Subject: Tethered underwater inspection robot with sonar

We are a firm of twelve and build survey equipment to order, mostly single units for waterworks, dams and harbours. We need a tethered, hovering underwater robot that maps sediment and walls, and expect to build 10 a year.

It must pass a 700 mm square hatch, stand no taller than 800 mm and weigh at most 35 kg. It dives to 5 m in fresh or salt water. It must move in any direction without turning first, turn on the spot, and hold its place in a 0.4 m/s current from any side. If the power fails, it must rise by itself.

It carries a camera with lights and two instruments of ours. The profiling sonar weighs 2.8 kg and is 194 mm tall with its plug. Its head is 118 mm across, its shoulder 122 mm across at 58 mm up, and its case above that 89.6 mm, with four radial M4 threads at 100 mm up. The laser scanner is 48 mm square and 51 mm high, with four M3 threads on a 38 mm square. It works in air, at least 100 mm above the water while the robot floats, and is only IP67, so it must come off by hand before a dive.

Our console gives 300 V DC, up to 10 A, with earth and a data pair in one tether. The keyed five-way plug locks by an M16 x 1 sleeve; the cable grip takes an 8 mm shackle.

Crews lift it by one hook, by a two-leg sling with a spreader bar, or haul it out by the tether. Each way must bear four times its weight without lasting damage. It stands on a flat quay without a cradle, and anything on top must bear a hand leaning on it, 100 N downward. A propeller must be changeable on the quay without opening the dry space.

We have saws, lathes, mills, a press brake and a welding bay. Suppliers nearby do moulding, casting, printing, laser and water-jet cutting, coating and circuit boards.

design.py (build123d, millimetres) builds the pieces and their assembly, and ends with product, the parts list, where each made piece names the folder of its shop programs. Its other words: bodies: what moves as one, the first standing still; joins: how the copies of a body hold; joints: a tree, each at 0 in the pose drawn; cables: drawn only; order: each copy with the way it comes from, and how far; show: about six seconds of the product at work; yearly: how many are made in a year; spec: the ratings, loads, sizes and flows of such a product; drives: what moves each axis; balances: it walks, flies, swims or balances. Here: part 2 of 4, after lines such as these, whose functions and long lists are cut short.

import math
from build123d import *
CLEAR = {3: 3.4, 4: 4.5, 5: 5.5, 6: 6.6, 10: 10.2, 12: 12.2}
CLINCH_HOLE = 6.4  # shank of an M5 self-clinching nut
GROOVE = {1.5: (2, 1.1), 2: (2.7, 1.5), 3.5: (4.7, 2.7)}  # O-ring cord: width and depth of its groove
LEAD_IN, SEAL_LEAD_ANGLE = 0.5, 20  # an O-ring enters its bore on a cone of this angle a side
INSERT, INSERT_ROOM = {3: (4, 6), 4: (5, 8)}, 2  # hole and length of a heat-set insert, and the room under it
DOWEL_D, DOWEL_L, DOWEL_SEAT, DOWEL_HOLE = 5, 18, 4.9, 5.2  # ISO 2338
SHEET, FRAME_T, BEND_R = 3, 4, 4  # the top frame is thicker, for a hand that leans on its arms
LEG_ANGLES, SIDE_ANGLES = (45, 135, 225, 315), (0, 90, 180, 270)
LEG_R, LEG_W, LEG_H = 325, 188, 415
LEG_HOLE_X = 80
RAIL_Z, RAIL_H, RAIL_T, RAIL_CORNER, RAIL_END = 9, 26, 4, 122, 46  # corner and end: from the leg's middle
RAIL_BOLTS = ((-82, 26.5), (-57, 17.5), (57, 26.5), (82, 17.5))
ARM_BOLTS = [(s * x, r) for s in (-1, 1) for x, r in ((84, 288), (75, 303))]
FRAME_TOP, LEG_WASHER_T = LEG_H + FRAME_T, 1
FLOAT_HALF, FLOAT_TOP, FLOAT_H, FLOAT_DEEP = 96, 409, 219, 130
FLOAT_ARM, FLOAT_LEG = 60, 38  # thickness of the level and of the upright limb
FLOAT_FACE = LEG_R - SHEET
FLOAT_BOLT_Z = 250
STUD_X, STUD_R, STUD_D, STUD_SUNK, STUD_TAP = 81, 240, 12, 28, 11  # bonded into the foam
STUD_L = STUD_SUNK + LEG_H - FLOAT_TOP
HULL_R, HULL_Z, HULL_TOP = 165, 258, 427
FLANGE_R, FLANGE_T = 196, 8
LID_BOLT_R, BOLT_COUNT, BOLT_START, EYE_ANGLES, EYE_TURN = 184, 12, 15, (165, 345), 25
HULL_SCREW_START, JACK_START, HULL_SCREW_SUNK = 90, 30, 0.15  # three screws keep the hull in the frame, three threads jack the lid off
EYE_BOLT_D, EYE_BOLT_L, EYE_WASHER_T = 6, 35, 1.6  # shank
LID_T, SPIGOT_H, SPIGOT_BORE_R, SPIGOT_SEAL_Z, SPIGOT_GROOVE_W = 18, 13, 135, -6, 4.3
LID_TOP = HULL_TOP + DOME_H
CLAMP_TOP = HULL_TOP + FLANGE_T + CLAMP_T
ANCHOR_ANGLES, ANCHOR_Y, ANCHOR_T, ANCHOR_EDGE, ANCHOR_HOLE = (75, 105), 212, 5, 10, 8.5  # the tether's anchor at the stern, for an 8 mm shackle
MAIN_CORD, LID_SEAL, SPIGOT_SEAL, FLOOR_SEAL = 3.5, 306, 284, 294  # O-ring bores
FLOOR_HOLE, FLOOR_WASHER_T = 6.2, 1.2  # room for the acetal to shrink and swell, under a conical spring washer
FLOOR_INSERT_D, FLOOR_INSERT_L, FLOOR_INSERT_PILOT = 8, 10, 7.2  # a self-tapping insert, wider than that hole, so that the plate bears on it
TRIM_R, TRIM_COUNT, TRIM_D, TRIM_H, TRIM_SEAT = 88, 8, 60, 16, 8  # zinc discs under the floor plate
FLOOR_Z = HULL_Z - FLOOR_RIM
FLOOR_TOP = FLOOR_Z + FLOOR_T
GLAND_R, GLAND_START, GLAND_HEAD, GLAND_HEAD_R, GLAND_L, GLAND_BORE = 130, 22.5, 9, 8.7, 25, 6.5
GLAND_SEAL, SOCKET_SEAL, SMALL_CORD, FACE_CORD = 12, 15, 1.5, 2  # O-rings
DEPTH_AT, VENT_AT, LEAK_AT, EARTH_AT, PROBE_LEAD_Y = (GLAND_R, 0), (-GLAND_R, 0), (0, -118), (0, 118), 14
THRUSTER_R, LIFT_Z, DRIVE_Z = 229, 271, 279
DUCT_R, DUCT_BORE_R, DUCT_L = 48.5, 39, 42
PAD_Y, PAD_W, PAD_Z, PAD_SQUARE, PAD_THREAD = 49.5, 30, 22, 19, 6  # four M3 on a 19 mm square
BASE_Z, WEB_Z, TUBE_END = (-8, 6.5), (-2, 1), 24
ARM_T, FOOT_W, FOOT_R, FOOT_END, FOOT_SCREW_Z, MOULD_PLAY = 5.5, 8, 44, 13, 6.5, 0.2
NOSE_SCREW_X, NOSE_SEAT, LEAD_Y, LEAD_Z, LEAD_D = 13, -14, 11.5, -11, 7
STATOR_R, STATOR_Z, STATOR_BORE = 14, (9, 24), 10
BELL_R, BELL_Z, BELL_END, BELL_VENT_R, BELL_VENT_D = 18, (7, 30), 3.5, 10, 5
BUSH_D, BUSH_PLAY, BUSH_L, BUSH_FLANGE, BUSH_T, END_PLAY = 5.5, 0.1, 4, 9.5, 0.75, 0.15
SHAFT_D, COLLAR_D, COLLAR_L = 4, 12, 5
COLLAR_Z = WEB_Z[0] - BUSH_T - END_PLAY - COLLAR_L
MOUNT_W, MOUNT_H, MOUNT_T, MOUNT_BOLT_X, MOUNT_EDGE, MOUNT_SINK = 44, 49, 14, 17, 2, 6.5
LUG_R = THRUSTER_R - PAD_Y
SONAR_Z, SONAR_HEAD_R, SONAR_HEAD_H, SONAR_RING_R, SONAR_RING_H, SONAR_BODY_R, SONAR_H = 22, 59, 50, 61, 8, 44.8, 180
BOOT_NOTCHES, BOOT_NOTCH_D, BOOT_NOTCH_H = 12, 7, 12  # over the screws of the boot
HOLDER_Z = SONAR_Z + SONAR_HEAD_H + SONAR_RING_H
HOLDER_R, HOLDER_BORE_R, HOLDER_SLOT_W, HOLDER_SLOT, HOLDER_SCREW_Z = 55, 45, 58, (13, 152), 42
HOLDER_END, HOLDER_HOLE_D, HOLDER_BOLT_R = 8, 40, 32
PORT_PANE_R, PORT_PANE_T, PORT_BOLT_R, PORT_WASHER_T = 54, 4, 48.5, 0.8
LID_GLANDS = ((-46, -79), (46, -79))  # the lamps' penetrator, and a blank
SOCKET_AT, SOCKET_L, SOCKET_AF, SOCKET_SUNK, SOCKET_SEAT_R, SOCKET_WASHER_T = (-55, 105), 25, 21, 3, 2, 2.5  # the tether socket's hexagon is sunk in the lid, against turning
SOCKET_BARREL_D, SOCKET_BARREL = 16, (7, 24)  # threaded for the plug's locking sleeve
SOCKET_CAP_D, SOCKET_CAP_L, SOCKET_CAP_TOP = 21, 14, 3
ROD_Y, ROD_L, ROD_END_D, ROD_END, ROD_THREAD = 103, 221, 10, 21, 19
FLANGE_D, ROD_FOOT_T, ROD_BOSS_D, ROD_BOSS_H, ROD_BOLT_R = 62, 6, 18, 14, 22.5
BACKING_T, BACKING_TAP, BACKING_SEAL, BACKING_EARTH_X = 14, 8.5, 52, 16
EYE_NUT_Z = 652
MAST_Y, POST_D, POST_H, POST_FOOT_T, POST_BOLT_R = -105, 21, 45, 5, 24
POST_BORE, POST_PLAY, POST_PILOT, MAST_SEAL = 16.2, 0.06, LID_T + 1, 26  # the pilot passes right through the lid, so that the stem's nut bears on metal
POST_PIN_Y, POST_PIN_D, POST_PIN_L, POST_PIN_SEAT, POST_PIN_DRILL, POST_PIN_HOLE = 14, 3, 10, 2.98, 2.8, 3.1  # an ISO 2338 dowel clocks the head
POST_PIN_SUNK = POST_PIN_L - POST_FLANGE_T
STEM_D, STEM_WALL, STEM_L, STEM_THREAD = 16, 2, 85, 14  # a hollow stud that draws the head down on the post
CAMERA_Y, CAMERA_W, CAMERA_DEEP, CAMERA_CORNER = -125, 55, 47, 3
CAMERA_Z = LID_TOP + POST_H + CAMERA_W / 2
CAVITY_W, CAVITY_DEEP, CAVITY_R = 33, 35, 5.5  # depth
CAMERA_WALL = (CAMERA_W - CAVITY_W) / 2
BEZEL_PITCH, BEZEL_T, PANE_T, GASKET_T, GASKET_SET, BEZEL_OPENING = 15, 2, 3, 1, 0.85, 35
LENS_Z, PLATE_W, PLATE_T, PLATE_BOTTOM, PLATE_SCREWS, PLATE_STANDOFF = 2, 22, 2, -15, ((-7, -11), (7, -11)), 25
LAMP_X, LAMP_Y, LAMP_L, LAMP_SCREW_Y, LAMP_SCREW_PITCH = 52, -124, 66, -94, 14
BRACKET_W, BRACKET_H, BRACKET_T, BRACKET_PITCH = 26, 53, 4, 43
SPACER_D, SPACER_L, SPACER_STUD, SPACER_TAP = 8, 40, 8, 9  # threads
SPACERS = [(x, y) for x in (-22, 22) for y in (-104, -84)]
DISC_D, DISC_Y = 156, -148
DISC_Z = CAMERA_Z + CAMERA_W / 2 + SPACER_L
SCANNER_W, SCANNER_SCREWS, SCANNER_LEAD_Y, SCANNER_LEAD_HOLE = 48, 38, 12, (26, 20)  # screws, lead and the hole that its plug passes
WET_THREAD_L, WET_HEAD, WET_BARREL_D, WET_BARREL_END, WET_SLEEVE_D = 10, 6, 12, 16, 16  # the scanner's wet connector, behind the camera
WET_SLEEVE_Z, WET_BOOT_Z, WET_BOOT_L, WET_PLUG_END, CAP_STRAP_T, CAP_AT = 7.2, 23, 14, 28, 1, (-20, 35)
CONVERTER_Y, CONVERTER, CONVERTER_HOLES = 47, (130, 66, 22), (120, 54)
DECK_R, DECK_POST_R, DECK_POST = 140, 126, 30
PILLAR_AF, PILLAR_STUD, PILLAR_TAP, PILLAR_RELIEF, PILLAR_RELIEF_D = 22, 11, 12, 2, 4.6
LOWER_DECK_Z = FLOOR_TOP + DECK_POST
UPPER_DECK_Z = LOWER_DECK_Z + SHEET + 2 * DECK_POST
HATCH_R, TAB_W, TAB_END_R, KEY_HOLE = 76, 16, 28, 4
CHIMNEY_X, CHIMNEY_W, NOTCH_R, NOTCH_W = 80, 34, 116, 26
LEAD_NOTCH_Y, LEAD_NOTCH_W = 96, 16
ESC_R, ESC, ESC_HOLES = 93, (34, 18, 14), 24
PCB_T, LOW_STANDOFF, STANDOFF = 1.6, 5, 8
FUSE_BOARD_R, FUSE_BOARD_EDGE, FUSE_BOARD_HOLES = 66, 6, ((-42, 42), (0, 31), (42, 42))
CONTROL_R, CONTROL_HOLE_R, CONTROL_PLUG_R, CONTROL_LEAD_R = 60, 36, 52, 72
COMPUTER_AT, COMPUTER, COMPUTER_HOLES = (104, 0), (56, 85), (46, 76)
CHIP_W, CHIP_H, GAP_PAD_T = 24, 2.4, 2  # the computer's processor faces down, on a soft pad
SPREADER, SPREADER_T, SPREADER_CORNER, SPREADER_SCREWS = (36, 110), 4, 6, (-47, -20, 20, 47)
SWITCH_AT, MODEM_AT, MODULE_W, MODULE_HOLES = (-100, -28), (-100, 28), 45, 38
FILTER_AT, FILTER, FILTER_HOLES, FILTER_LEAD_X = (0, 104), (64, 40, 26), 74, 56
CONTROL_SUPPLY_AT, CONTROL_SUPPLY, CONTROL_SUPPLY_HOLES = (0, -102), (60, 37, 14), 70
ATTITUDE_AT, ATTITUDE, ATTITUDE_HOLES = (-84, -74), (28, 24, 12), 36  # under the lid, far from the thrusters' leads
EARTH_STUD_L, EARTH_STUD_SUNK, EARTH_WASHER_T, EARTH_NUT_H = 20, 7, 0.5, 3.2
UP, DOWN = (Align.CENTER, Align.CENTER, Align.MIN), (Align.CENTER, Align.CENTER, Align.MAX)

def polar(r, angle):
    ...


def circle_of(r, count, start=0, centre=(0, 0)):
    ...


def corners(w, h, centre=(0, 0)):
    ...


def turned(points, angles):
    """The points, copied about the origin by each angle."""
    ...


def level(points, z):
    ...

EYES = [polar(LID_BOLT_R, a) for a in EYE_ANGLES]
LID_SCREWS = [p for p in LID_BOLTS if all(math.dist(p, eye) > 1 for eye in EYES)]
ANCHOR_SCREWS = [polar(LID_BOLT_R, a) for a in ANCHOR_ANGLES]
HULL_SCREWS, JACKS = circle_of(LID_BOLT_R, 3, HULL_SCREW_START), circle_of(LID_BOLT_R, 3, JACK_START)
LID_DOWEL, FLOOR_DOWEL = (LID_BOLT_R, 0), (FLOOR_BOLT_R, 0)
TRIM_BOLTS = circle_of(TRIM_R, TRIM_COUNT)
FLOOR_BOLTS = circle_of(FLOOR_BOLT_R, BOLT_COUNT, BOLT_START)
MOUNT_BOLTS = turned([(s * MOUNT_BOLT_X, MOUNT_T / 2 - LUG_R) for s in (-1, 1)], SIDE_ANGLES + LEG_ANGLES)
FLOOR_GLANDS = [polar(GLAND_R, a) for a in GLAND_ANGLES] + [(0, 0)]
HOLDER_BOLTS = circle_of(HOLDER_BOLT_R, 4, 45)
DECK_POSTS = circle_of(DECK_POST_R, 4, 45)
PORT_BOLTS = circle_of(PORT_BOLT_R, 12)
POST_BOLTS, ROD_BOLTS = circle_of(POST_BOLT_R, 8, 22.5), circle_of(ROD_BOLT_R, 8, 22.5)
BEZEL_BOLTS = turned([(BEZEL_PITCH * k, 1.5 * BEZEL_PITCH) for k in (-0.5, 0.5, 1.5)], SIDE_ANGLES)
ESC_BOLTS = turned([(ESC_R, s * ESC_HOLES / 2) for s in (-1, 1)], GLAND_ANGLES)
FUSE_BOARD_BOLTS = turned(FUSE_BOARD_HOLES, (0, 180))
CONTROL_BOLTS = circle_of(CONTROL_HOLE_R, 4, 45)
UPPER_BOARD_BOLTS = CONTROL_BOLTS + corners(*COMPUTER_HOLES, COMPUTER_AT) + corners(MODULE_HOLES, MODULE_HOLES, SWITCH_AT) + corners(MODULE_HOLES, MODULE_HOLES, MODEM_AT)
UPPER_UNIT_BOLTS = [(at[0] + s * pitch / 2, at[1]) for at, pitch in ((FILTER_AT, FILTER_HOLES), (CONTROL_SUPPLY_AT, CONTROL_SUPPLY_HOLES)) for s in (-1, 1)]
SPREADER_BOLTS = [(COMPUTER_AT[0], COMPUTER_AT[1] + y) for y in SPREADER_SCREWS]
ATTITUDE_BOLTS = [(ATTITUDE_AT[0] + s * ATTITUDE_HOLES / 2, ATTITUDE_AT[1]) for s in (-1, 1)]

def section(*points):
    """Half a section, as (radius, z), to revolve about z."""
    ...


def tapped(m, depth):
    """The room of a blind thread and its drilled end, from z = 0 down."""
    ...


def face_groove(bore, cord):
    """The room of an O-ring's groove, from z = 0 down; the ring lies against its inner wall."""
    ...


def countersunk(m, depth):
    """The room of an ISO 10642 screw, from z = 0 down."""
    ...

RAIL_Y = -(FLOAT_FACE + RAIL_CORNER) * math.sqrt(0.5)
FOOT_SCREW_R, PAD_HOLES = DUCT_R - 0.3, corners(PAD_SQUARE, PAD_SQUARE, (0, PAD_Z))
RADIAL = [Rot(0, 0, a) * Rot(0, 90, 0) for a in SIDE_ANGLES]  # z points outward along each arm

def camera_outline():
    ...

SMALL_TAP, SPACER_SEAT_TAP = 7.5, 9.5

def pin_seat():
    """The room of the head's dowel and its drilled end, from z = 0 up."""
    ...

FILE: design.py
def make_camera_housing():
    """A box that is open to the front; the origin is the middle of its front face, and y runs back."""
    half, front, post_y = CAMERA_W / 2, Rot(90, 0, 0), MAST_Y - CAMERA_Y
    with BuildPart() as housing:
        extrude(Plane.XZ * camera_outline(), amount=CAMERA_DEEP, dir=(0, 1, 0))
        with BuildSketch(Plane.XZ):
            RectangleRounded(CAVITY_W, CAVITY_W, CAVITY_R)
        extrude(amount=-CAVITY_DEEP, mode=Mode.SUBTRACT)
        with Locations(*[Pos(x, 0, z) * front for x, z in BEZEL_BOLTS], *[Pos(x, CAVITY_DEEP, z) * front for x, z in PLATE_SCREWS]):
            add(tapped(3, SMALL_TAP), mode=Mode.SUBTRACT)
        with Locations(*[Pos(s * half, LAMP_SCREW_Y - CAMERA_Y, t * BRACKET_PITCH / 2) * Rot(0, s * 90, 0) for s in (-1, 1) for t in (-1, 1)]):
            add(tapped(3, SMALL_TAP), mode=Mode.SUBTRACT)
        with Locations(*[(x, y - CAMERA_Y, half) for x, y in SPACERS]):
            add(tapped(4, SPACER_SEAT_TAP), mode=Mode.SUBTRACT)
        with Locations((0, post_y, -half)):
            Cylinder(STEM_D / 2, CAMERA_WALL, align=UP, mode=Mode.SUBTRACT)  # M16 x 1 for the stem, on the dry side of the seal
            with Locations((0, POST_PIN_Y)):
                add(pin_seat(), mode=Mode.SUBTRACT)
        with Locations(Pos(0, CAMERA_DEEP, LENS_Z) * front):
            Cylinder(5, CAMERA_DEEP - CAVITY_DEEP, align=UP, mode=Mode.SUBTRACT)  # M10 for the scanner's socket
    return housing.part


def camera_cover(thickness, opening):
    with BuildPart() as cover:
        with BuildSketch():
            add(camera_outline())
            with Locations(*BEZEL_BOLTS):
                Circle(CLEAR[3] / 2, mode=Mode.SUBTRACT)
            if opening:
                RectangleRounded(opening, opening, CAMERA_CORNER, mode=Mode.SUBTRACT)
        extrude(amount=thickness)
    return cover.part


def make_camera_gasket():
    return camera_cover(GASKET_T, CAVITY_W - 1)


def make_camera_pane():
    return camera_cover(PANE_T, 0)


def make_camera_bezel():
    return camera_cover(BEZEL_T, BEZEL_OPENING)


def make_camera_plate():
    """Holds the camera by its M12 barrel."""
    with BuildPart() as plate:
        with BuildSketch() as face:
            with Locations((0, LENS_Z)):
                Circle(PLATE_W / 2)
                Rectangle(PLATE_W, LENS_Z - PLATE_BOTTOM, align=(Align.CENTER, Align.MAX))
                Circle(CLEAR[12] / 2, mode=Mode.SUBTRACT)
            fillet(face.vertices().group_by(Axis.Y)[0], 2)
            with Locations(*PLATE_SCREWS):
                Circle(CLEAR[3] / 2, mode=Mode.SUBTRACT)
        extrude(amount=PLATE_T)
    return plate.part


def lamp_bracket_blank():
    with BuildSketch() as plan:
        RectangleRounded(BRACKET_H, BRACKET_W, 8)
        with Locations((-BRACKET_PITCH / 2, 0), (BRACKET_PITCH / 2, 0)):
            Circle(CLEAR[3] / 2, mode=Mode.SUBTRACT)
    return plan.sketch


def make_lamp_bracket():
    """Screwed to the lamp from its underside, then to the camera housing above and below the lamp."""
    with BuildPart() as bracket:
        extrude(lamp_bracket_blank(), amount=BRACKET_T)
        with Locations(*[Pos(0, s * LAMP_SCREW_PITCH / 2) * Rot(180, 0, 0) for s in (-1, 1)]):
            add(countersunk(3, BRACKET_T), mode=Mode.SUBTRACT)
    return bracket.part


SPACER_RELIEF, SPACER_RELIEF_D = 2, 3


def make_spacer_post():
    """M4 stud below, M4 thread above."""
    r, relief = SPACER_D / 2, SPACER_RELIEF_D / 2
    with BuildPart() as post:
        revolve(section((0, -SPACER_STUD), (2 - LEAD_IN, -SPACER_STUD), (2, LEAD_IN - SPACER_STUD), (2, -SPACER_RELIEF), (relief, -SPACER_RELIEF), (relief, 0), (r, 0), (r, SPACER_L), (0, SPACER_L)), Axis.Z)
        with Locations((0, 0, SPACER_L)):
            add(tapped(4, SPACER_TAP), mode=Mode.SUBTRACT)
    return post.part


def make_mast_disc():
    """Carries the scanner and keeps the water's glitter out of it."""
    with BuildPart() as disc:
        with BuildSketch():
            Circle(DISC_D / 2)
            with Locations(*[(x, y - DISC_Y) for x, y in SPACERS]):
                Circle(CLEAR[4] / 2, mode=Mode.SUBTRACT)
            with Locations(*corners(SCANNER_SCREWS, SCANNER_SCREWS)):
                Circle(CLEAR[3] / 2, mode=Mode.SUBTRACT)
            with Locations((0, SCANNER_LEAD_Y)):
                SlotOverall(*SCANNER_LEAD_HOLE, mode=Mode.SUBTRACT)
        extrude(amount=SHEET)
    return disc.part


# Decks and boards

LOWER_DECK_THREADS, UPPER_DECK_THREADS = ESC_BOLTS + FUSE_BOARD_BOLTS, UPPER_BOARD_BOLTS + UPPER_UNIT_BOLTS + SPREADER_BOLTS


def lower_deck_blank():
    """Every lead from below lies in a notch that is open to the rim, so the deck goes in and comes out past them.

    Those of the motor cables pass a socket spanner for the penetrators' nuts."""
    with BuildSketch() as plan:
        Circle(DECK_R)
        with PolarLocations(DECK_R, 8, GLAND_START):
            SlotOverall(2 * (DECK_R - NOTCH_R), NOTCH_W, mode=Mode.SUBTRACT)
        with PolarLocations(DECK_R, 2):
            RectangleRounded(2 * (DECK_R - CHIMNEY_X), CHIMNEY_W, 6, mode=Mode.SUBTRACT)
        with PolarLocations(DECK_R, 2, 90):
            SlotOverall(2 * (DECK_R - LEAD_NOTCH_Y), LEAD_NOTCH_W, mode=Mode.SUBTRACT)
        fillet([v for v in plan.vertices() if abs(math.hypot(v.X, v.Y) - DECK_R) < 0.01], 2)
        with Locations(*DECK_POSTS):
            Circle(CLEAR[6] / 2, mode=Mode.SUBTRACT)
    return plan.sketch


def upper_deck_blank():
    """The control board stands on four tabs in a hatch: plugs pass beside it, and with it off a hand reaches the fuses."""
    with BuildSketch() as plan:
        Circle(DECK_R)
        Circle(HATCH_R, mode=Mode.SUBTRACT)
        with PolarLocations(HATCH_R, 4, 45):
            SlotOverall(2 * (HATCH_R - TAB_END_R), TAB_W)
        fillet([v for v in plan.vertices() if abs(math.hypot(v.X, v.Y) - HATCH_R) < 0.01], 2)
        with Locations(*turned(FUSE_BOARD_HOLES[:1], SIDE_ANGLES)):
            Circle(KEY_HOLE / 2, mode=Mode.SUBTRACT)  # for the key of the fuse boards' screws
        with Locations((-FILTER_LEAD_X, DECK_R), (FILTER_LEAD_X, DECK_R)):
            SlotOverall(2 * (DECK_R - LEAD_NOTCH_Y), LEAD_NOTCH_W, rotation=90, mode=Mode.SUBTRACT)  # for the 300 V and earth leads
        fillet([v for v in plan.vertices() if abs(math.hypot(v.X, v.Y) - DECK_R) < 0.01 and v.Y > LEAD_NOTCH_Y], 2)
        with Locations(*DECK_POSTS):
            Circle(CLEAR[6] / 2, mode=Mode.SUBTRACT)
    return plan.sketch


def deck(blank, threads):
    with BuildPart() as plate:
        extrude(blank, amount=SHEET)
        with Locations(*threads):
            Cylinder(1.5, SHEET, align=UP, mode=Mode.SUBTRACT)  # M3
    return plate.part


def make_lower_deck():
    return deck(lower_deck_blank(), LOWER_DECK_THREADS)


def make_upper_deck():
    return deck(upper_deck_blank(), UPPER_DECK_THREADS)


def make_deck_pillar():
    """A thick hexagon that carries the decks, and their heat to the floor plate: M6 stud below, M6 thread above."""
    relief = PILLAR_RELIEF_D / 2
    with BuildPart() as pillar:
        extrude(hexagon(PILLAR_AF), amount=DECK_POST)
        revolve(section((0, -PILLAR_STUD), (3 - LEAD_IN, -PILLAR_STUD), (3, LEAD_IN - PILLAR_STUD), (3, -PILLAR_RELIEF), (relief, -PILLAR_RELIEF), (relief, 0), (0, 0)), Axis.Z)
        with Locations((0, 0, DECK_POST)):
            add(tapped(6, PILLAR_TAP), mode=Mode.SUBTRACT)
    return pillar.part


def spreader_blank():
    with BuildSketch() as plan:
        RectangleRounded(*SPREADER, SPREADER_CORNER)
        with Locations(*[(0, y) for y in SPREADER_SCREWS]):
            Circle(CLEAR[3] / 2, mode=Mode.SUBTRACT)
    return plan.sketch


def make_heat_spreader():
    """Lies on the upper deck under the computer's processor, and leads its heat toward two pillars."""
    with BuildPart() as spreader:
        extrude(spreader_blank(), amount=SPREADER_T)
    return spreader.part


PCB_HOLE = 3.2


def make_fuse_board():
    """Half a disc: two studs from a converter, and four fused outlets round the rim."""
    with BuildPart() as board:
        with BuildSketch():
            Circle(FUSE_BOARD_R)
            with Locations((0, FUSE_BOARD_EDGE)):
                Rectangle(3 * FUSE_BOARD_R, 2 * FUSE_BOARD_R, align=(Align.CENTER, Align.MAX), mode=Mode.SUBTRACT)
            with Locations(*FUSE_BOARD_HOLES):
                Circle(PCB_HOLE / 2, mode=Mode.SUBTRACT)
        extrude(amount=PCB_T)
    return board.part


def make_control_board():
    with BuildPart() as board:
        with BuildSketch():
            Circle(CONTROL_R)
            with Locations(*CONTROL_BOLTS):
                Circle(PCB_HOLE / 2, mode=Mode.SUBTRACT)
        extrude(amount=PCB_T)
    return board.part


# Standard parts

def hexagon(across):
    with BuildSketch() as face:
        RegularPolygon(across / 2, 6, major_radius=False)
    return face.sketch


def make_cap_screw(m, length):
    """ISO 4762"""
    head, key = {3: (5.5, 2.5), 4: (7, 3), 5: (8.5, 4), 6: (10, 5)}[m]
    with BuildPart() as screw:
        revolve(section((0, -length), (0.38 * m, -length), (m / 2, 0.12 * m - length), (m / 2, 0), (head / 2, 0), (head / 2, 0.9 * m), (0.45 * head, m), (0, m)), Axis.Z)
        extrude(Plane.XY.offset(m) * hexagon(key), amount=-0.55 * m, mode=Mode.SUBTRACT)
    return screw.part


def make_button_screw(m, length):
    """ISO 7380"""
    head, key = 1.9 * m, {3: 2, 4: 2.5}[m]
    with BuildPart() as screw:
        revolve(section((0, -length), (0.38 * m, -length), (m / 2, 0.12 * m - length), (m / 2, 0), (head / 2, 0), (head / 2, 0.1 * m), (0.4 * head, 0.35 * m), (0.24 * head, 0.55 * m), (0, 0.55 * m)), Axis.Z)
        extrude(Plane.XY.offset(0.55 * m) * hexagon(key), amount=-0.35 * m, mode=Mode.SUBTRACT)
    return screw.part


def make_countersunk_screw(m, length):
    """ISO 10642, or a thread-forming screw with the same head"""
    head, key = 2.24 * m, {3: 2, 5: 3}[m]
    with BuildPart() as screw:
        revolve(section((0, -length), (0.4 * m, -length), (m / 2, 0.1 * m - length), (m / 2, (m - head) / 2), (head / 2, 0), (0, 0)), Axis.Z)
        extrude(hexagon(key), amount=-0.44 * m, mode=Mode.SUBTRACT)
    return screw.part


def make_tapping_screw():
    """Pan head, 2.9 x 13"""
    with BuildPart() as screw:
        revolve(section((0, -13), (0.9, -13), (1.45, -12), (1.45, 0), (2.75, 0), (2.75, 1.4), (1.8, 2.4), (0, 2.4)), Axis.Z)
        with Locations(Pos(0, 0, 2.4), Pos(0, 0, 2.4) * Rot(0, 0, 90)):
            Box(3, 0.7, 1.4, align=DOWN, mode=Mode.SUBTRACT)
    return screw.part


THUMB_HEAD, THUMB_RIM, THUMB_H, THUMB_COLLAR, THUMB_KNURLS, THUMB_L = 12, 2.5, 7.5, 6, 34, 8


def make_thumb_screw():
    """DIN 464, M3"""
    with BuildPart() as screw:
        with Locations((0, 0, THUMB_H)):
            Cylinder(THUMB_HEAD / 2, THUMB_RIM, align=DOWN)
            chamfer(screw.edges().filter_by(GeomType.CIRCLE), 0.3)
            with PolarLocations(THUMB_HEAD / 2, THUMB_KNURLS):
                Box(0.6, 0.6, THUMB_RIM, rotation=(0, 0, 45), align=DOWN, mode=Mode.SUBTRACT)
        Cylinder(THUMB_COLLAR / 2, THUMB_H, align=UP)
        Cylinder(1.5, THUMB_L, align=DOWN)
        chamfer(screw.edges().group_by(Axis.Z)[0], 0.3)
    return screw.part


def make_set_screw(m, length):
    """ISO 4026"""
    with BuildPart() as screw:
        revolve(section((0, -length), (0.38 * m, -length), (m / 2, 0.12 * m - length), (m / 2, 0), (0, 0)), Axis.Z)
        extrude(hexagon(m / 2), amount=-0.4 * m, mode=Mode.SUBTRACT)
    return screw.part


def make_nut(m, across, height, lock=0):
    """ISO 4032 and 4035; with the collar of a nylon insert, ISO 10511"""
    with BuildPart() as nut:
        corner, bevel = 0.6 * across, 0.06 * across
        revolve(section((m / 2, 0), (across / 2 - 0.1, 0), (corner, bevel), (corner, height - bevel), (across / 2 - 0.1, height), (m / 2, height)), Axis.Z)
        extrude(hexagon(across), amount=height, mode=Mode.INTERSECT)
        if lock:
            revolve(section((m / 2, height), (0.47 * across, height), (0.4 * across, height + lock), (m / 2, height + lock)), Axis.Z)
    return nut.part


def make_ring(bore, outside, height):
    """A washer, or the lens's lock ring"""
    with BuildPart() as ring:
        Cylinder(outside / 2, height, align=UP)
        Cylinder(bore / 2, height, align=UP, mode=Mode.SUBTRACT)
    return ring.part


def make_toothed_washer():
    """DIN 6797 A, M4, with its eight teeth pressed flat"""
    with BuildPart() as washer:
        add(make_ring(4.3, 8, EARTH_WASHER_T))
        with PolarLocations(4, 8):
            Box(2, 1, EARTH_WASHER_T, align=UP, mode=Mode.SUBTRACT)
    return washer.part


def make_clinch_nut():
    with BuildPart() as nut:
        revolve(section((2.5, -0.9), (CLINCH_HOLE / 2, -0.9), (CLINCH_HOLE / 2, 0), (4.35, 0), (4.35, 2), (2.5, 2)), Axis.Z)
    return nut.part


def make_insert(m):
    d, length = INSERT[m]
    with BuildPart() as insert:
        Cylinder(d / 2, length, align=DOWN)
        Cylinder(m / 2, length, align=DOWN, mode=Mode.SUBTRACT)
    return insert.part


def make_floor_insert():
    """M5 inside, and a self-tapping M8 x 1 outside; it is driven flush."""
    with BuildPart() as insert:
        Cylinder(FLOOR_INSERT_D / 2, FLOOR_INSERT_L, align=DOWN)
        chamfer(insert.edges().group_by(Axis.Z)[0], LEAD_IN)
        Cylinder(2.5, FLOOR_INSERT_L, align=DOWN, mode=Mode.SUBTRACT)
    return insert.part


def make_dowel(d=DOWEL_D, length=DOWEL_L):
    with BuildPart() as dowel:
        Cylinder(d / 2, length, align=UP)
        chamfer(dowel.edges().filter_by(GeomType.CIRCLE), d / 10)
    return dowel.part


def make_gap_pad():
    with BuildPart() as pad:
        Box(CHIP_W, CHIP_W, GAP_PAD_T, align=UP)
    return pad.part


def make_trim_weight():
    """A bolt-on zinc anode; z = 0 lies on the floor plate."""
    with BuildPart() as disc:
        Cylinder(TRIM_D / 2, TRIM_H, align=UP)
        fillet(disc.edges().group_by(Axis.Z)[-1], 3)
        Cylinder(CLEAR[6] / 2, TRIM_H, align=UP, mode=Mode.SUBTRACT)
        with Locations((0, 0, TRIM_SEAT)):
            Cylinder(6, TRIM_H, align=UP, mode=Mode.SUBTRACT)
    return disc.part


def standoff_depth(m, length):
    return min(2 * m, length - 0.5)


def make_standoff(m, length):
    """Hexagon standoff, with a stud below and a thread above"""
    with BuildPart() as standoff:
        extrude(hexagon({3: 5.5}[m]), amount=length)
        Cylinder(m / 2, 2 * m, align=DOWN)
        with Locations((0, 0, length)):
            Cylinder(m / 2, standoff_depth(m, length), align=DOWN, mode=Mode.SUBTRACT)
    return standoff.part


def make_o_ring(bore, cord):
    with BuildPart() as ring:
        Torus((bore + cord) / 2, cord / 2)
    return ring.part


def make_bush():
    """Of a bearing plastic that doesn't swell; collar and bell trap the flanges."""
    with BuildPart() as bush:
        end, r, bore = BUSH_T - BUSH_L, BUSH_D / 2, (SHAFT_D + BUSH_PLAY) / 2
        revolve(section((bore, end), (r - 0.3, end), (r, end + LEAD_IN), (r, 0), (BUSH_FLANGE / 2, 0), (BUSH_FLANGE / 2, BUSH_T), (bore, BUSH_T)), Axis.Z)
    return bush.part


def make_eye_bolt():
    with BuildPart() as bolt:
        with Locations(Pos(0, 0, 16.5) * Rot(90, 0, 0)):
            Torus(8.5, 2)
        revolve(section((0, -EYE_BOLT_L), (EYE_BOLT_D / 2, -EYE_BOLT_L), (EYE_BOLT_D / 2, 0), (5.5, 0), (5.5, 2), (4.5, 3), (4.5, 6), (3, 9), (0, 9)), Axis.Z)
    return bolt.part


EYE_NUT_THREAD = 12


def make_eye_nut():
    with BuildPart() as nut:
        with Locations(Pos(0, 0, 33) * Rot(90, 0, 0)):
            Torus(17.5, 3.5)
        revolve(section((0, 0), (10, 0), (10, 10), (8, 18), (0, 18)), Axis.Z)
        Cylinder(ROD_END_D / 2, EYE_NUT_THREAD, align=UP, mode=Mode.SUBTRACT)
    return nut.part


# Bought units

def make_penetrator(length=GLAND_L, bore=GLAND_BORE, head=GLAND_HEAD):
    """A hollow M10 bolt with two flats and an O-ring under its head; the cable is potted in it. Without a bore it is a plug."""
    with BuildPart() as bolt:
        Cylinder(GLAND_HEAD_R, head, align=UP)
        chamfer(bolt.edges().group_by(Axis.Z)[-1], 1)
        with Locations((0, 8, 3), (0, -10, 3)):
            Box(GLAND_HEAD_R * 2, 2, GLAND_HEAD, align=(Align.CENTER, Align.MIN, Align.MIN), mode=Mode.SUBTRACT)
        with Locations(Rot(180, 0, 0)):
            add(face_groove(GLAND_SEAL, SMALL_CORD), mode=Mode.SUBTRACT)
        Cylinder(5, length, align=DOWN)
        if bore:
            Cylinder(bore / 2, 4 * length, mode=Mode.SUBTRACT)
    return bolt.part


def make_depth_sensor():
    with BuildPart() as sensor:
        add(make_penetrator(bore=0))
        with Locations((0, 0, GLAND_HEAD)):
            Cylinder(2, 3, align=DOWN, mode=Mode.SUBTRACT)  # gel-filled port
    return sensor.part


def make_vent_plug():
    """Its knob unscrews for the vacuum test, and to let air in before the lid is lifted."""
    with BuildPart() as plug:
        add(make_penetrator(bore=0))
        with Locations((0, 0, GLAND_HEAD)):
            Cylinder(6, 6, align=UP)
        with Locations(*level(circle_of(6.5, 8), GLAND_HEAD)):
            Cylinder(1.2, 6, align=UP, mode=Mode.SUBTRACT)
    return plug.part


def make_tether_socket():
    """The robot's side has the pins, so the live end of the tether has none. The plug goes in one way only, and its sleeve screws on the barrel."""
    head, top = SOCKET_BARREL
    with BuildPart() as socket:
        extrude(hexagon(SOCKET_AF), amount=head)
        Cylinder(0.56 * SOCKET_AF, head, align=UP, mode=Mode.INTERSECT)
        Cylinder(SOCKET_BARREL_D / 2, top, align=UP)
        Cylinder(6, SOCKET_L, align=DOWN)
        with Locations(Rot(180, 0, 0)):
            add(face_groove(SOCKET_SEAL, SMALL_CORD), mode=Mode.SUBTRACT)
        with Locations((0, 0, 12)):
            Cylinder(6.5, 12, align=UP, mode=Mode.SUBTRACT)
            with Locations(*circle_of(4.2, 5)):
                Cylinder(1, 10, align=UP)  # plus, minus, earth and the data pair
            with Locations((-6.5, 0)):
                Box(2, 2, 12, align=UP)  # key
    return socket.part


def make_tether_cap():
    """Screws on the socket's barrel, as the plug's sleeve does, while the tether is off; z = 0 lies on the barrel's end."""
    with BuildPart() as cap:
        with Locations((0, 0, SOCKET_CAP_TOP)):
            Cylinder(SOCKET_CAP_D / 2, SOCKET_CAP_L + SOCKET_CAP_TOP, align=DOWN)
            chamfer(cap.edges().filter_by(GeomType.CIRCLE), LEAD_IN)
            with PolarLocations(SOCKET_CAP_D / 2 + 0.5, 12):
                Cylinder(1.2, SOCKET_CAP_L + SOCKET_CAP_TOP, align=DOWN, mode=Mode.SUBTRACT)
        Cylinder(SOCKET_BARREL_D / 2, SOCKET_CAP_L, align=DOWN, mode=Mode.SUBTRACT)
    return cap.part


def make_scanner_socket():
    """Six sunk contacts in a threaded barrel, for Ethernet and 12 V; it is watertight without a plug."""
    with BuildPart() as socket:
        add(make_penetrator(WET_THREAD_L, 0, WET_HEAD))
        Cylinder(WET_BARREL_D / 2, WET_BARREL_END, align=UP)
        with Locations(*level(circle_of(3, 6), WET_BARREL_END)):
            Cylinder(0.5, 6, align=DOWN, mode=Mode.SUBTRACT)
        with Locations(Rot(180, 0, 0)):
            add(face_groove(GLAND_SEAL, SMALL_CORD), mode=Mode.SUBTRACT)
    return socket.part


def make_scanner_plug():
    """An angled plug with a screwed sleeve, moulded on the scanner's lead, which leaves toward -y."""
    barrel, sleeve = WET_BARREL_D / 2, WET_SLEEVE_D / 2
    with BuildPart() as plug:
        revolve(section((barrel, WET_SLEEVE_Z), (sleeve, WET_SLEEVE_Z), (sleeve, WET_BARREL_END + 2), (barrel, WET_BARREL_END + 2), (barrel, WET_PLUG_END - 1), (barrel - 1, WET_PLUG_END),
                        (0, WET_PLUG_END), (0, WET_BARREL_END), (barrel, WET_BARREL_END)), Axis.Z)
        with Locations(Pos(0, 0, WET_BOOT_Z) * Rot(90, 0, 0)):
            Cone(4, 3, WET_BOOT_L, align=UP)
    return plug.part

def make_scanner_cap():
    """Seals the socket while the scanner is off; it hangs by its strap from the socket's barrel."""
    with BuildPart() as cap:
        with BuildSketch():
            SlotCenterPoint((CAP_AT[0] / 2, CAP_AT[1] / 2), CAP_AT, 4)
            Circle(WET_SLEEVE_D / 2)
            Circle(WET_BARREL_D / 2, mode=Mode.SUBTRACT)
        extrude(amount=CAP_STRAP_T)
        with Locations(CAP_AT):
            Cylinder(WET_SLEEVE_D / 2, WET_BARREL_END - WET_SLEEVE_Z + 3, align=UP)
        with Locations((*CAP_AT, 3)):
            Cylinder(WET_BARREL_D / 2, WET_BARREL_END, align=UP, mode=Mode.SUBTRACT)
    return cap.part


def make_stator():
    """Nine potted coils on a laminated core; the potted lead-out passes through the base's web and keys it."""
    low, high = STATOR_Z
    with BuildPart() as stator:
        with BuildSketch(Plane.XY.offset(low)):
            Circle(STATOR_R)
            with PolarLocations(STATOR_R - 2, 9, 20):
                Rectangle(6, 1.2, mode=Mode.SUBTRACT)
        extrude(amount=high - low)
        with Locations(*[Rot(0, 0, 40 * k) * Pos(STATOR_R - 4, 0, (low + high) / 2) for k in range(9)]):
            Box(5.4, 4.8, high - low + 4)
        with Locations((0, 0, BASE_Z[1] - 1)):
            Cylinder(STATOR_R - 0.5, low - BASE_Z[1] - 0.5, align=UP)
        with Locations((0, LEAD_Y, BASE_Z[1] - 0.2)):
            Cylinder(LEAD_D / 2, BASE_Z[1] - LEAD_Z + 3, align=DOWN)
        Cylinder(STATOR_BORE / 2, 2 * DUCT_L, mode=Mode.SUBTRACT)
    return stator.part


def make_rotor():
    """A coated iron bell with twelve magnets; four vents in its end let the air out of an upright thruster."""
    low, high = BELL_Z
    boss = TUBE_END + BUSH_T + END_PLAY
    with BuildPart() as rotor:
        with BuildSketch(Plane.XY.offset(STATOR_Z[0] - 1)):
            Circle(BELL_R - 1)
            Circle(STATOR_R + 0.5, mode=Mode.SUBTRACT)
            with PolarLocations(STATOR_R + 2, 12):
                Rectangle(4, 1.5, mode=Mode.SUBTRACT)
        extrude(amount=STATOR_Z[1] - STATOR_Z[0] + 2)
        revolve(section((BELL_R - 1.5, low), (BELL_R, low), (BELL_R, high), (SHAFT_D / 2, high), (SHAFT_D / 2, boss), (5, boss), (5, high - BELL_END), (BELL_R - 1.5, high - BELL_END)), Axis.Z)
        with Locations(*level(circle_of(BELL_VENT_R, 4), high)):
            Cylinder(BELL_VENT_D / 2, BELL_END, align=DOWN, mode=Mode.SUBTRACT)
    return rotor.part


SONAR_THREADS = [Pos(0, 0, HOLDER_Z + HOLDER_SCREW_Z - SONAR_Z) * Rot(0, 0, 45) * way * Pos(0, 0, SONAR_BODY_R) for way in RADIAL]
SONAR_PLUG_H = 14


def make_sonar():
    """The case, from its shoulder up, with the transducer's bearing in its lower end."""
    shoulder = SONAR_HEAD_H + SONAR_RING_H
    with BuildPart() as sonar:
        revolve(section((5.03, SONAR_HEAD_H), (SONAR_RING_R, SONAR_HEAD_H), (SONAR_RING_R, shoulder - 1.5), (SONAR_RING_R - 1.5, shoulder), (SONAR_BODY_R, shoulder),
                        (SONAR_BODY_R, SONAR_H - 2), (SONAR_BODY_R - 2, SONAR_H), (9, SONAR_H), (9, SONAR_H + SONAR_PLUG_H), (0, SONAR_H + SONAR_PLUG_H),
                        (0, shoulder + 5.2), (9.1, shoulder + 5.2), (9.1, shoulder), (5.03, shoulder)), Axis.Z)
        with Locations(*SONAR_THREADS):
            Cylinder(2, 16, mode=Mode.SUBTRACT)
    return sonar.part


def make_sonar_boot():
    """The oil-filled window that the transducer turns in."""
    with BuildPart() as boot:
        revolve(section((0, 0), (SONAR_HEAD_R, 0), (SONAR_HEAD_R, SONAR_HEAD_H - 3), (SONAR_HEAD_R - 2, SONAR_HEAD_H - 3), (SONAR_HEAD_R - 2, SONAR_HEAD_H),
                        (SONAR_HEAD_R - 8, SONAR_HEAD_H), (SONAR_HEAD_R - 8, 5), (0, 5)), Axis.Z)
        fillet(boot.edges().filter_by(GeomType.CIRCLE).group_by(Axis.Z)[0], 8)
        with PolarLocations(SONAR_HEAD_R - 1, BOOT_NOTCHES):
            Cylinder(BOOT_NOTCH_D / 2, BOOT_NOTCH_H, align=UP, mode=Mode.SUBTRACT)
    return boot.part


def make_transducer():
    shoulder = SONAR_HEAD_H + SONAR_RING_H
    with BuildPart() as transducer:
        revolve(section((0, 25), (5, 25), (5, shoulder + 0.05), (9, shoulder + 0.05), (9, shoulder + 5.1), (0, shoulder + 5.1)), Axis.Z)
        with Locations((0, 0, 24)):
            Box(80, 22, 28)
    return transducer.part


SCANNER_STEPS = (20, 36, 51)


def make_scanner():
    base, drum, _ = SCANNER_STEPS
    with BuildPart() as scanner:
        with BuildSketch():
            RectangleRounded(SCANNER_W, SCANNER_W, 3)
        extrude(amount=base)
        chamfer(scanner.edges().group_by(Axis.Z)[-1], 0.8)
        revolve(section((0, base), (23, base), (23, drum - 1), (22, drum), (0, drum)), Axis.Z)
        revolve(section((0, base), (9.1, base), (9.1, base + 5.2), (5.03, base + 5.2), (5.03, drum), (0, drum)), Axis.Z, mode=Mode.SUBTRACT)
        with Locations(*corners(SCANNER_SCREWS, SCANNER_SCREWS)):
            Cylinder(1.5, 7, align=UP, mode=Mode.SUBTRACT)
    return scanner.part


def make_scanner_head():
    base, drum, top = SCANNER_STEPS
    with BuildPart() as head:
        revolve(section((0, base + 0.05), (9, base + 0.05), (9, base + 5.1), (5, base + 5.1), (5, drum + 0.4), (20.5, drum + 0.4), (20.5, top), (0, top)), Axis.Z)
        fillet(head.edges().group_by(Axis.Z)[-1], 3)
        with Locations(*[Rot(0, 0, a) * Pos(20.5, 0, drum + 7) * Rot(0, 90, 0) for a in (-75, -45)]):
            Cylinder(3.5, 3, mode=Mode.SUBTRACT)  # laser and receiver
    return head.part


LAMP_FOOT, LAMP_LENS_R = LAMP_X - CAMERA_W / 2 - BRACKET_T, 11.5
LAMP_THREADS = [Pos(-LAMP_FOOT, 0, LAMP_SCREW_Y - LAMP_Y + s * LAMP_SCREW_PITCH / 2) * Rot(0, -90, 0) for s in (-1, 1)]


def make_lamp():
    """z runs back from its bezel; the foot faces -x."""
    with BuildPart() as lamp:
        revolve(section((0, 0), (15.5, 0), (16.5, 1), (16.5, 6), (15.5, 6), (15.5, 7), (16.5, 7), (16.5, 13), (14.5, 14), (14.5, LAMP_L - 9), (17, LAMP_L - 8), (17, LAMP_L - 1), (16, LAMP_L), (0, LAMP_L)), Axis.Z)
        with Locations(*circle_of(15.5, 4, 45)):
            Cylinder(3, 6, align=UP)
            Cylinder(1.8, 1.5, align=DOWN)  # bezel screws
        with Locations((-LAMP_FOOT, 0, LAMP_SCREW_Y - LAMP_Y)):
            Box(10, 9, LAMP_SCREW_PITCH + 8, align=(Align.MIN, Align.CENTER, Align.CENTER))
        Cylinder(LAMP_LENS_R, 12, align=UP, mode=Mode.SUBTRACT)
        with Locations(*LAMP_THREADS):
            Cylinder(1.5, 8, align=DOWN, mode=Mode.SUBTRACT)
    return lamp.part


def make_lamp_reflector():
    with BuildPart() as reflector:
        revolve(section((0, 12), (LAMP_LENS_R, 12), (LAMP_LENS_R, 3), (LAMP_LENS_R - 0.5, 3), (8.5, 7), (3.5, 10), (2.5, 10), (1.5, 8), (0, 7.5)), Axis.Z)
    return reflector.part


def make_lamp_lens():
    with BuildPart() as lens:
        with Locations((0, 0, 1)):
            Cylinder(LAMP_LENS_R, 2, align=UP)
    return lens.part


CAMERA_BODY, BARREL_L = (16, 16, 8.5), 8.5


def make_camera():
    """z = 0 lies on the back of its plate."""
    with BuildPart() as camera:
        Box(*CAMERA_BODY, align=DOWN)
        revolve(section((0, 0), (6, 0), (6, BARREL_L), (4.5, BARREL_L), (3, BARREL_L - 1.5), (0, BARREL_L - 1)), Axis.Z)  # M12 barrel
    return camera.part


CONVERTER_FOOT, CONVERTER_OUT, CONVERTER_IN, CONVERTER_LEAD_Z = 3, (-19, -7), -17, 14


def make_converter():
    """A potted brick on a base plate: two studs for 12 V at +x, a keyed plug for 300 V at -x."""
    length, width, height = CONVERTER
    with BuildPart() as converter:
        with BuildSketch():
            RectangleRounded(length, width, 3)
            with Locations(*corners(*CONVERTER_HOLES)):
                Circle(CLEAR[4] / 2, mode=Mode.SUBTRACT)
        extrude(amount=CONVERTER_FOOT)
        Box(length - 22, width - 2, height, align=UP)
        with Locations(*[Pos(length / 2 - 11, y, CONVERTER_LEAD_Z) * Rot(0, 90, 0) for y in CONVERTER_OUT]):
            Cylinder(4, 5, align=UP)
        with Locations((11 - length / 2, CONVERTER_IN, CONVERTER_LEAD_Z)):
            Box(10, 10, 8)
    return converter.part


def flanged_box(size, pitch, along):
    """A small case with an M3 ear at each side."""
    with BuildPart() as case:
        with BuildSketch():
            SlotCenterToCenter(pitch, 7, rotation=along)
            with Locations(polar(pitch / 2, along), polar(-pitch / 2, along)):
                Circle(CLEAR[3] / 2, mode=Mode.SUBTRACT)
        extrude(amount=2)
        Box(*size, align=UP)
    return case.part


ESC_PLUG_X, PLUG_H = -12, 5


def make_speed_controller():
    """12 V comes in at -x, the motor's three cores are screwed in at +x, and the pulse plug is on top."""
    length, width, height = ESC
    with BuildPart() as controller:
        add(flanged_box(ESC, ESC_HOLES, 90))
        with Locations(*[(1, y, height) for y in (-6, -2, 2, 6)]):
            Box(length - 20, 2, 3, align=DOWN, mode=Mode.SUBTRACT)  # fins
        with Locations(*[(length / 2 - 4, y, height) for y in (-5, 0, 5)]):
            Cylinder(1.8, 2, align=DOWN, mode=Mode.SUBTRACT)  # terminal screws
        with Locations((ESC_PLUG_X, 0, height)):
            Box(5, 8, PLUG_H, align=UP)
    return controller.part


FILTER_PLUG_X, FILTER_BRANCH, FILTER_OUT_Z, FILTER_EARTH_Z, FILTER_EARTH_Y = -18, (-2, -12), 18, 8, (-8, 14)


def make_inlet_filter():
    """All its leads plug in: the inlet and the controls' outlet on top, a converter's at each end, and two locking earth tabs at +x."""
    with BuildPart() as unit:
        add(flanged_box(FILTER, FILTER_HOLES, 0))
        with Locations((FILTER_PLUG_X, 0, FILTER[2])):
            Box(14, 10, PLUG_H, align=UP)
        with Locations((*FILTER_BRANCH, FILTER[2])):
            Box(10, 8, PLUG_H, align=UP)
        with Locations(*[(s * FILTER[0] / 2, 0, FILTER_OUT_Z) for s in (-1, 1)]):
            Box(2, 10, 8)
        with Locations(*[(FILTER[0] / 2, y, FILTER_EARTH_Z) for y in FILTER_EARTH_Y]):
            Box(2 * PLUG_H, 6.3, 2)
        with Locations((14, 0, FILTER[2])):
            Cylinder(6, PLUG_H, align=UP)  # fuse cap
    return unit.part


CONTROL_SUPPLY_PLUG_X = 22


def make_control_supply():
    """A small converter for the controls alone: a keyed socket for 300 V at -x, and one for 12 V at +x."""
    with BuildPart() as unit:
        add(flanged_box(CONTROL_SUPPLY, CONTROL_SUPPLY_HOLES, 0))
        with Locations(*[(s * CONTROL_SUPPLY_PLUG_X, 0, CONTROL_SUPPLY[2]) for s in (-1, 1)]):
            Box(8, 10, PLUG_H, align=UP)
    return unit.part


ATTITUDE_PLUG = (-8, 6)


def make_attitude_sensor():
    with BuildPart() as unit:
        add(flanged_box(ATTITUDE, ATTITUDE_HOLES, 0))
        with Locations((*ATTITUDE_PLUG, ATTITUDE[2])):
            Box(9, 5, PLUG_H, align=UP)
    return unit.part


def make_leak_probe():
    """Two gold combs under a sponge, which water shorts."""
    with BuildPart() as probe:
        with BuildSketch():
            with Locations((0, 7)):
                RectangleRounded(12, 26, 2)
            Circle(CLEAR[4] / 2, mode=Mode.SUBTRACT)
        extrude(amount=CONVERTER_FOOT)
        with Locations((0, PROBE_LEAD_Y, 0)):
            Box(8, 6, CONVERTER_FOOT + PLUG_H, align=UP)
    return probe.part


LUG_T = 1


def make_earth_lug():
    """A ring terminal whose crimp barrel is bent up."""
    with BuildPart() as lug:
        with BuildSketch():
            SlotCenterPoint((0, -PROBE_LEAD_Y / 2), (0, 0), 8)
            Circle(CLEAR[4] / 2, mode=Mode.SUBTRACT)
        extrude(amount=LUG_T)
        with Locations((0, -PROBE_LEAD_Y, 0)):
            Cylinder(2.5, CONVERTER_FOOT + PLUG_H, align=UP)
    return lug.part


SOCKET_H = 10
COMPUTER_PLUGS = {"control": (-18, -14), "camera": (2, -32), "switch": (2, 32)}
SWITCH_PLUGS = {"control": (13, 6), "computer": (0, 13), "modem": (-12, 6), "scanner": (0, -13)}
MODEM_PLUGS = {"control": (13, 0), "switch": (-12, -4), "tether": (0, 13)}


def circuit_module(size, holes, plugs, chip=0):
    """A bought board with upright sockets; a chip on top has a finned sink."""
    with BuildPart() as module:
        with BuildSketch():
            RectangleRounded(*size, 3)
            with Locations(*corners(*holes)):
                Circle(PCB_HOLE / 2, mode=Mode.SUBTRACT)
        extrude(amount=PCB_T)
        with Locations(*level(plugs.values(), PCB_T)):
            Box(9, 7, SOCKET_H, align=UP)
        if chip:
            with Locations((0, -2, PCB_T)):
                Box(chip, chip, 2, align=UP)
                with GridLocations(chip / 4.5, 0, 5, 1):
                    Box(1, chip, chip / 3 + 2, align=UP)
    return module.part


def make_computer():
    """Of the kind that is cooled through its case: the processor is on the underside."""
    with BuildPart() as computer:
        add(circuit_module(COMPUTER, COMPUTER_HOLES, COMPUTER_PLUGS))
        Box(CHIP_W, CHIP_W, CHIP_H, align=DOWN)
    return computer.part


def make_ethernet_switch():
    return circuit_module((MODULE_W, MODULE_W), (MODULE_HOLES, MODULE_HOLES), SWITCH_PLUGS, 11)


def make_tether_modem():
    return circuit_module((MODULE_W, MODULE_W), (MODULE_HOLES, MODULE_HOLES), MODEM_PLUGS, 12)


# Where the copies stand

OVER, FORWARD, BACK = Rot(180, 0, 0), Rot(90, 0, 0), Rot(-90, 0, 0)  # z turned down, to -y and to +y
LEGS, SIDES = [Rot(0, 0, a) for a in LEG_ANGLES], [Rot(0, 0, a) for a in SIDE_ANGLES]
NOSE_SIDE = (-1, -1, 1, 1)  # at each leg, the side to which the nose points: toward the bow
LIFT_THRUSTERS = [side * Pos(0, -THRUSTER_R, LIFT_Z) for side in SIDES]
DRIVE_THRUSTERS = [leg * Pos(s * PAD_Z, -THRUSTER_R, DRIVE_Z) * Rot(0, -s * 90, 0) for leg, s in zip(LEGS, NOSE_SIDE)]
THRUSTERS = LIFT_THRUSTERS + DRIVE_THRUSTERS
FLOATS = [leg * Pos(0, -FLOAT_FACE, FLOAT_TOP) for leg in LEGS]
CAMERA = Pos(0, CAMERA_Y, CAMERA_Z)
CAMERA_PLATE = CAMERA * Pos(0, CAVITY_DEEP - PLATE_STANDOFF) * FORWARD
SCANNER_SOCKET = CAMERA * Pos(0, CAMERA_DEEP, LENS_Z) * BACK
LAMPS = [Pos(s * LAMP_X, LAMP_Y, CAMERA_Z) * BACK * Rot(0, 0, 90 - s * 90) for s in (-1, 1)]
BRACKETS = [Pos(s * CAMERA_W / 2, LAMP_SCREW_Y, CAMERA_Z) * Rot(0, s * 90, 0) for s in (-1, 1)]
LOWER_TOP, UPPER_TOP, CEILING = LOWER_DECK_Z + SHEET, UPPER_DECK_Z + SHEET, LID_TOP - LID_T
FUSE_BOARD_Z, BOARD_Z = LOWER_TOP + LOW_STANDOFF, UPPER_TOP + STANDOFF
SOCKET_Z, POST_TOP, SPREADER_TOP = LID_TOP - SOCKET_SUNK, LID_TOP + POST_H, UPPER_TOP + SPREADER_T
FLOOR_FITTINGS = [*FLOOR_GLANDS, DEPTH_AT, VENT_AT]
EARTHS = [Pos(*EARTH_AT, FLOOR_TOP), Pos(BACKING_EARTH_X, ROD_Y, CEILING - BACKING_T) * OVER * Rot(0, 0, 90)]  # on bare metal


def each(stations, *places):
    return [station * place for station in stations for place in places]


def upright(points, z):
    return [Pos(x, y, z) for x, y in points]


def hanging(points, z):
    return [Pos(x, y, z) * OVER for x, y in points]


def seated(cord):
    """How far an O-ring's middle lies inside the face that has its groove."""
    return GROOVE[cord][1] / 2


AT = {
    "Leg": each(LEGS, Pos(0, -LEG_R)),
    "Rail": each(SIDES, Pos(0, RAIL_Y, RAIL_Z)),
    "Rail screw": each(LEGS, *[Pos(x, -LEG_R, z) * FORWARD for x, z in RAIL_BOLTS]),
    "Rail nut": each(LEGS, *[Pos(x, RAIL_T - FLOAT_FACE, z) * BACK for x, z in RAIL_BOLTS]),
    "Top frame": [LEGS[0] * Pos(0, 0, LEG_H)],
    "Leg clinch nut": each(LEGS, *[Pos(x, -r, LEG_H - SHEET) * OVER for x, r in ARM_BOLTS]),
    "Frame clinch nut": hanging(LID_SCREWS + HULL_SCREWS, LEG_H),
    "Leg washer": each(LEGS, *[Pos(x, -r, FRAME_TOP) for x, r in ARM_BOLTS]),
    "Leg screw": each(LEGS, *[Pos(x, -r, FRAME_TOP + LEG_WASHER_T) for x, r in ARM_BOLTS]),
    "Left float": FLOATS,
    "Right float": FLOATS,
    "Float stud": each(LEGS, *[Pos(s * STUD_X, -STUD_R, LEG_H - STUD_L) for s in (-1, 1)]),
    "Float sleeve": each(LEGS, *[Pos(s * LEG_HOLE_X, -FLOAT_FACE, FLOAT_BOLT_Z) * BACK for s in (-1, 1)]),
    "Stud screw": each(LEGS, *[Pos(s * STUD_X, -STUD_R, FRAME_TOP) for s in (-1, 1)]),
    "Float bolt": each(LEGS, *[Pos(s * LEG_HOLE_X, -LEG_R, FLOAT_BOLT_Z) * FORWARD for s in (-1, 1)]),
    "Float washer": each(LEGS, *[Pos(s * LEG_HOLE_X, FLOAT_LEG - FLOAT_FACE, FLOAT_BOLT_Z) * BACK for s in (-1, 1)]),
    "Float nut": each(LEGS, *[Pos(s * LEG_HOLE_X, FLOAT_LEG + 1 - FLOAT_FACE, FLOAT_BOLT_Z) * BACK for s in (-1, 1)]),
    "Hull": [Pos(0, 0, HULL_Z)],
    "Hull screw": upright(HULL_SCREWS, HULL_TOP - HULL_SCREW_SUNK),
    "Dowel": [Pos(*LID_DOWEL, FRAME_TOP), Pos(*FLOOR_DOWEL, FLOOR_Z + DOWEL_L) * OVER],
    "Floor insert": hanging(FLOOR_BOLTS, HULL_Z),
    "Floor plate": [Pos(0, 0, FLOOR_Z)],
    "Floor O-ring": [Pos(0, 0, HULL_Z - seated(MAIN_CORD))],
    "Floor washer": hanging(FLOOR_BOLTS, FLOOR_Z),
    "Floor screw": hanging(FLOOR_BOLTS, FLOOR_Z - FLOOR_WASHER_T),
    "Trim weight": hanging(TRIM_BOLTS, FLOOR_Z),
    "Trim screw": hanging(TRIM_BOLTS, FLOOR_Z - TRIM_SEAT),
    "Lid": [Pos(0, 0, HULL_TOP)],
    "Lid O-ring": [Pos(0, 0, HULL_TOP - seated(MAIN_CORD))],
    "Spigot O-ring": [Pos(0, 0, HULL_TOP + SPIGOT_SEAL_Z)],
    "Clamp ring": [Pos(0, 0, HULL_TOP + FLANGE_T)],
    "Lid screw": upright([p for p in LID_SCREWS if p not in ANCHOR_SCREWS], CLAMP_TOP),
    "Tether anchor": [Pos(0, 0, CLAMP_TOP)],
    "Anchor screw": upright(ANCHOR_SCREWS, CLAMP_TOP + ANCHOR_T),
    "Eye bolt": each(upright(EYES, CLAMP_TOP), Rot(0, 0, EYE_TURN)),
    "Eye washer": hanging(EYES, LEG_H),
    "Eye bolt nut": hanging(EYES, LEG_H - EYE_WASHER_T),
    "Port insert": upright(PORT_BOLTS, LID_TOP),
    "Mast insert": each([Pos(0, MAST_Y)], *upright(POST_BOLTS, LID_TOP)),
    "Sensor insert": hanging(ATTITUDE_BOLTS, CEILING),
    "Floor penetrator": hanging(FLOOR_GLANDS, FLOOR_Z),
    "Depth sensor": hanging([DEPTH_AT], FLOOR_Z),
    "Vent plug": hanging([VENT_AT], FLOOR_Z),
    "Lamp penetrator": upright(LID_GLANDS[:1], LID_TOP),
    "Blank plug": upright(LID_GLANDS[1:], LID_TOP),
    "Scanner socket": [SCANNER_SOCKET],
    "Scanner plug": [SCANNER_SOCKET],
    "Scanner cap": [SCANNER_SOCKET * Pos(0, 0, WET_HEAD)],
    "Penetrator O-ring": each(hanging(FLOOR_FITTINGS, FLOOR_Z) + upright(LID_GLANDS, LID_TOP) + [SCANNER_SOCKET], Pos(0, 0, seated(SMALL_CORD))),
    "Penetrator nut": upright(FLOOR_FITTINGS, FLOOR_TOP) + hanging(LID_GLANDS, CEILING),
    "Tether socket": upright([SOCKET_AT], SOCKET_Z),
    "Tether cap": upright([SOCKET_AT], SOCKET_Z + SOCKET_BARREL[1]),
    "Socket O-ring": upright([SOCKET_AT], SOCKET_Z + seated(SMALL_CORD)),
    "Socket washer": hanging([SOCKET_AT], CEILING),
    "Socket nut": hanging([SOCKET_AT], CEILING - SOCKET_WASHER_T),
    "Lift mount": each(SIDES, Pos(0, -LUG_R, HULL_Z)),
    "Drive mount": each(LEGS, Pos(0, -LUG_R, HULL_Z)),
    "Mount screw": hanging(MOUNT_BOLTS, FLOOR_Z),
    "Pad screw": each(THRUSTERS, *[Pos(x, PAD_Y + MOUNT_T - MOUNT_SINK, z) * BACK for x, z in PAD_HOLES]),
    "Duct": THRUSTERS,
    "Motor base": THRUSTERS,
    "Arm screw": each(THRUSTERS, *[Pos(0, 0, FOOT_SCREW_Z) * way * Pos(0, 0, FOOT_SCREW_R - 0.04) for way in RADIAL]),
    "Stator": THRUSTERS,
    "Bush": each(THRUSTERS, Pos(0, 0, WEB_Z[0]) * OVER, Pos(0, 0, TUBE_END)),
    "Nose cone": THRUSTERS,
    "Nose screw": each(THRUSTERS, *hanging([(-NOSE_SCREW_X, 0), (NOSE_SCREW_X, 0)], NOSE_SEAT)),
    "Rotor": THRUSTERS,
    "Shaft": each(THRUSTERS, Pos(0, 0, BASE_Z[0])),
    "Collar": each(THRUSTERS, Pos(0, 0, COLLAR_Z)),
    "Right propeller": THRUSTERS[0::2],
    "Left propeller": THRUSTERS[1::2],
    "Sonar holder": [Pos(0, 0, HOLDER_Z)],
    "Holder screw": hanging(HOLDER_BOLTS, FLOOR_Z - HOLDER_END),
    "Sonar": [Pos(0, 0, SONAR_Z)],
    "Sonar boot": [Pos(0, 0, SONAR_Z)],
    "Sonar transducer": [Pos(0, 0, SONAR_Z)],
    "Sonar screw": [Pos(0, 0, SONAR_Z) * thread * Pos(0, 0, HOLDER_R - SONAR_BODY_R) for thread in SONAR_THREADS],
    "Port ring": [Pos(0, 0, LID_TOP)],
    "Port O-ring": [Pos(0, 0, LID_TOP - seated(FACE_CORD))],
    "Port pane": [Pos(0, 0, LID_TOP)],
    "Port washer": upright(PORT_BOLTS, LID_TOP + PORT_PANE_T),
    "Port screw": upright(PORT_BOLTS, LID_TOP + PORT_PANE_T + PORT_WASHER_T),
    "Rod foot": [Pos(0, ROD_Y, LID_TOP)],
    "Backing plate": [Pos(0, ROD_Y, CEILING)],
    "Backing O-ring": [Pos(0, ROD_Y, CEILING - seated(FACE_CORD))],
    "Rod foot screw": each([Pos(0, ROD_Y)], *upright(ROD_BOLTS, LID_TOP + ROD_FOOT_T)),
    "Lifting rod": [Pos(0, ROD_Y, CEILING)],
    "Rod lock nut": [Pos(0, ROD_Y, EYE_NUT_Z) * OVER],
    "Eye nut": [Pos(0, ROD_Y, EYE_NUT_Z) * Rot(0, 0, EYE_TURN)],
    "Mast post": [Pos(0, MAST_Y, LID_TOP)],
    "Mast O-ring": [Pos(0, MAST_Y, LID_TOP - seated(FACE_CORD))],
    "Mast screw": each([Pos(0, MAST_Y)], *upright(POST_BOLTS, LID_TOP + POST_FOOT_T)),
    "Post O-ring": [Pos(0, MAST_Y, POST_TOP - seated(SMALL_CORD))],
    "Post dowel": [Pos(0, MAST_Y + POST_PIN_Y, POST_TOP + POST_PIN_SUNK - POST_PIN_L)],
    "Mast stem": [Pos(0, MAST_Y, POST_TOP + CAMERA_WALL)],
    "Stem nut": hanging([(0, MAST_Y)], LID_TOP - POST_PILOT),
    "Camera housing": [CAMERA],
    "Camera standoff": each([CAMERA], *[Pos(x, CAVITY_DEEP, z) * FORWARD for x, z in PLATE_SCREWS]),
    "Camera plate": [CAMERA_PLATE],
    "Camera plate screw": each([CAMERA_PLATE], *upright(PLATE_SCREWS, PLATE_T)),
    "Camera": [CAMERA_PLATE * Pos(0, LENS_Z)],
    "Lens ring": [CAMERA_PLATE * Pos(0, LENS_Z, PLATE_T)],
    "Camera gasket": [CAMERA * FORWARD * Pos(0, 0, (GASKET_SET - GASKET_T) / 2)],
    "Camera pane": [CAMERA * FORWARD * Pos(0, 0, GASKET_SET)],
    "Camera bezel": [CAMERA * FORWARD * Pos(0, 0, GASKET_SET + PANE_T)],
    "Bezel screw": each([CAMERA * FORWARD], *upright(BEZEL_BOLTS, GASKET_SET + PANE_T + BEZEL_T)),
    "Lamp": LAMPS,
    "Lamp reflector": LAMPS,
    "Lamp lens": LAMPS,
    "Lamp bracket": BRACKETS,
    "Lamp screw": each(BRACKETS, *hanging([(0, -LAMP_SCREW_PITCH / 2), (0, LAMP_SCREW_PITCH / 2)], 0.04)),
    "Bracket screw": each(BRACKETS, *upright([(-BRACKET_PITCH / 2, 0), (BRACKET_PITCH / 2, 0)], BRACKET_T)),
    "Spacer post": upright(SPACERS, DISC_Z - SPACER_L),
    "Mast disc": [Pos(0, DISC_Y, DISC_Z)],
    "Disc screw": upright(SPACERS, DISC_Z + SHEET),
    "Scanner": [Pos(0, DISC_Y, DISC_Z + SHEET)],
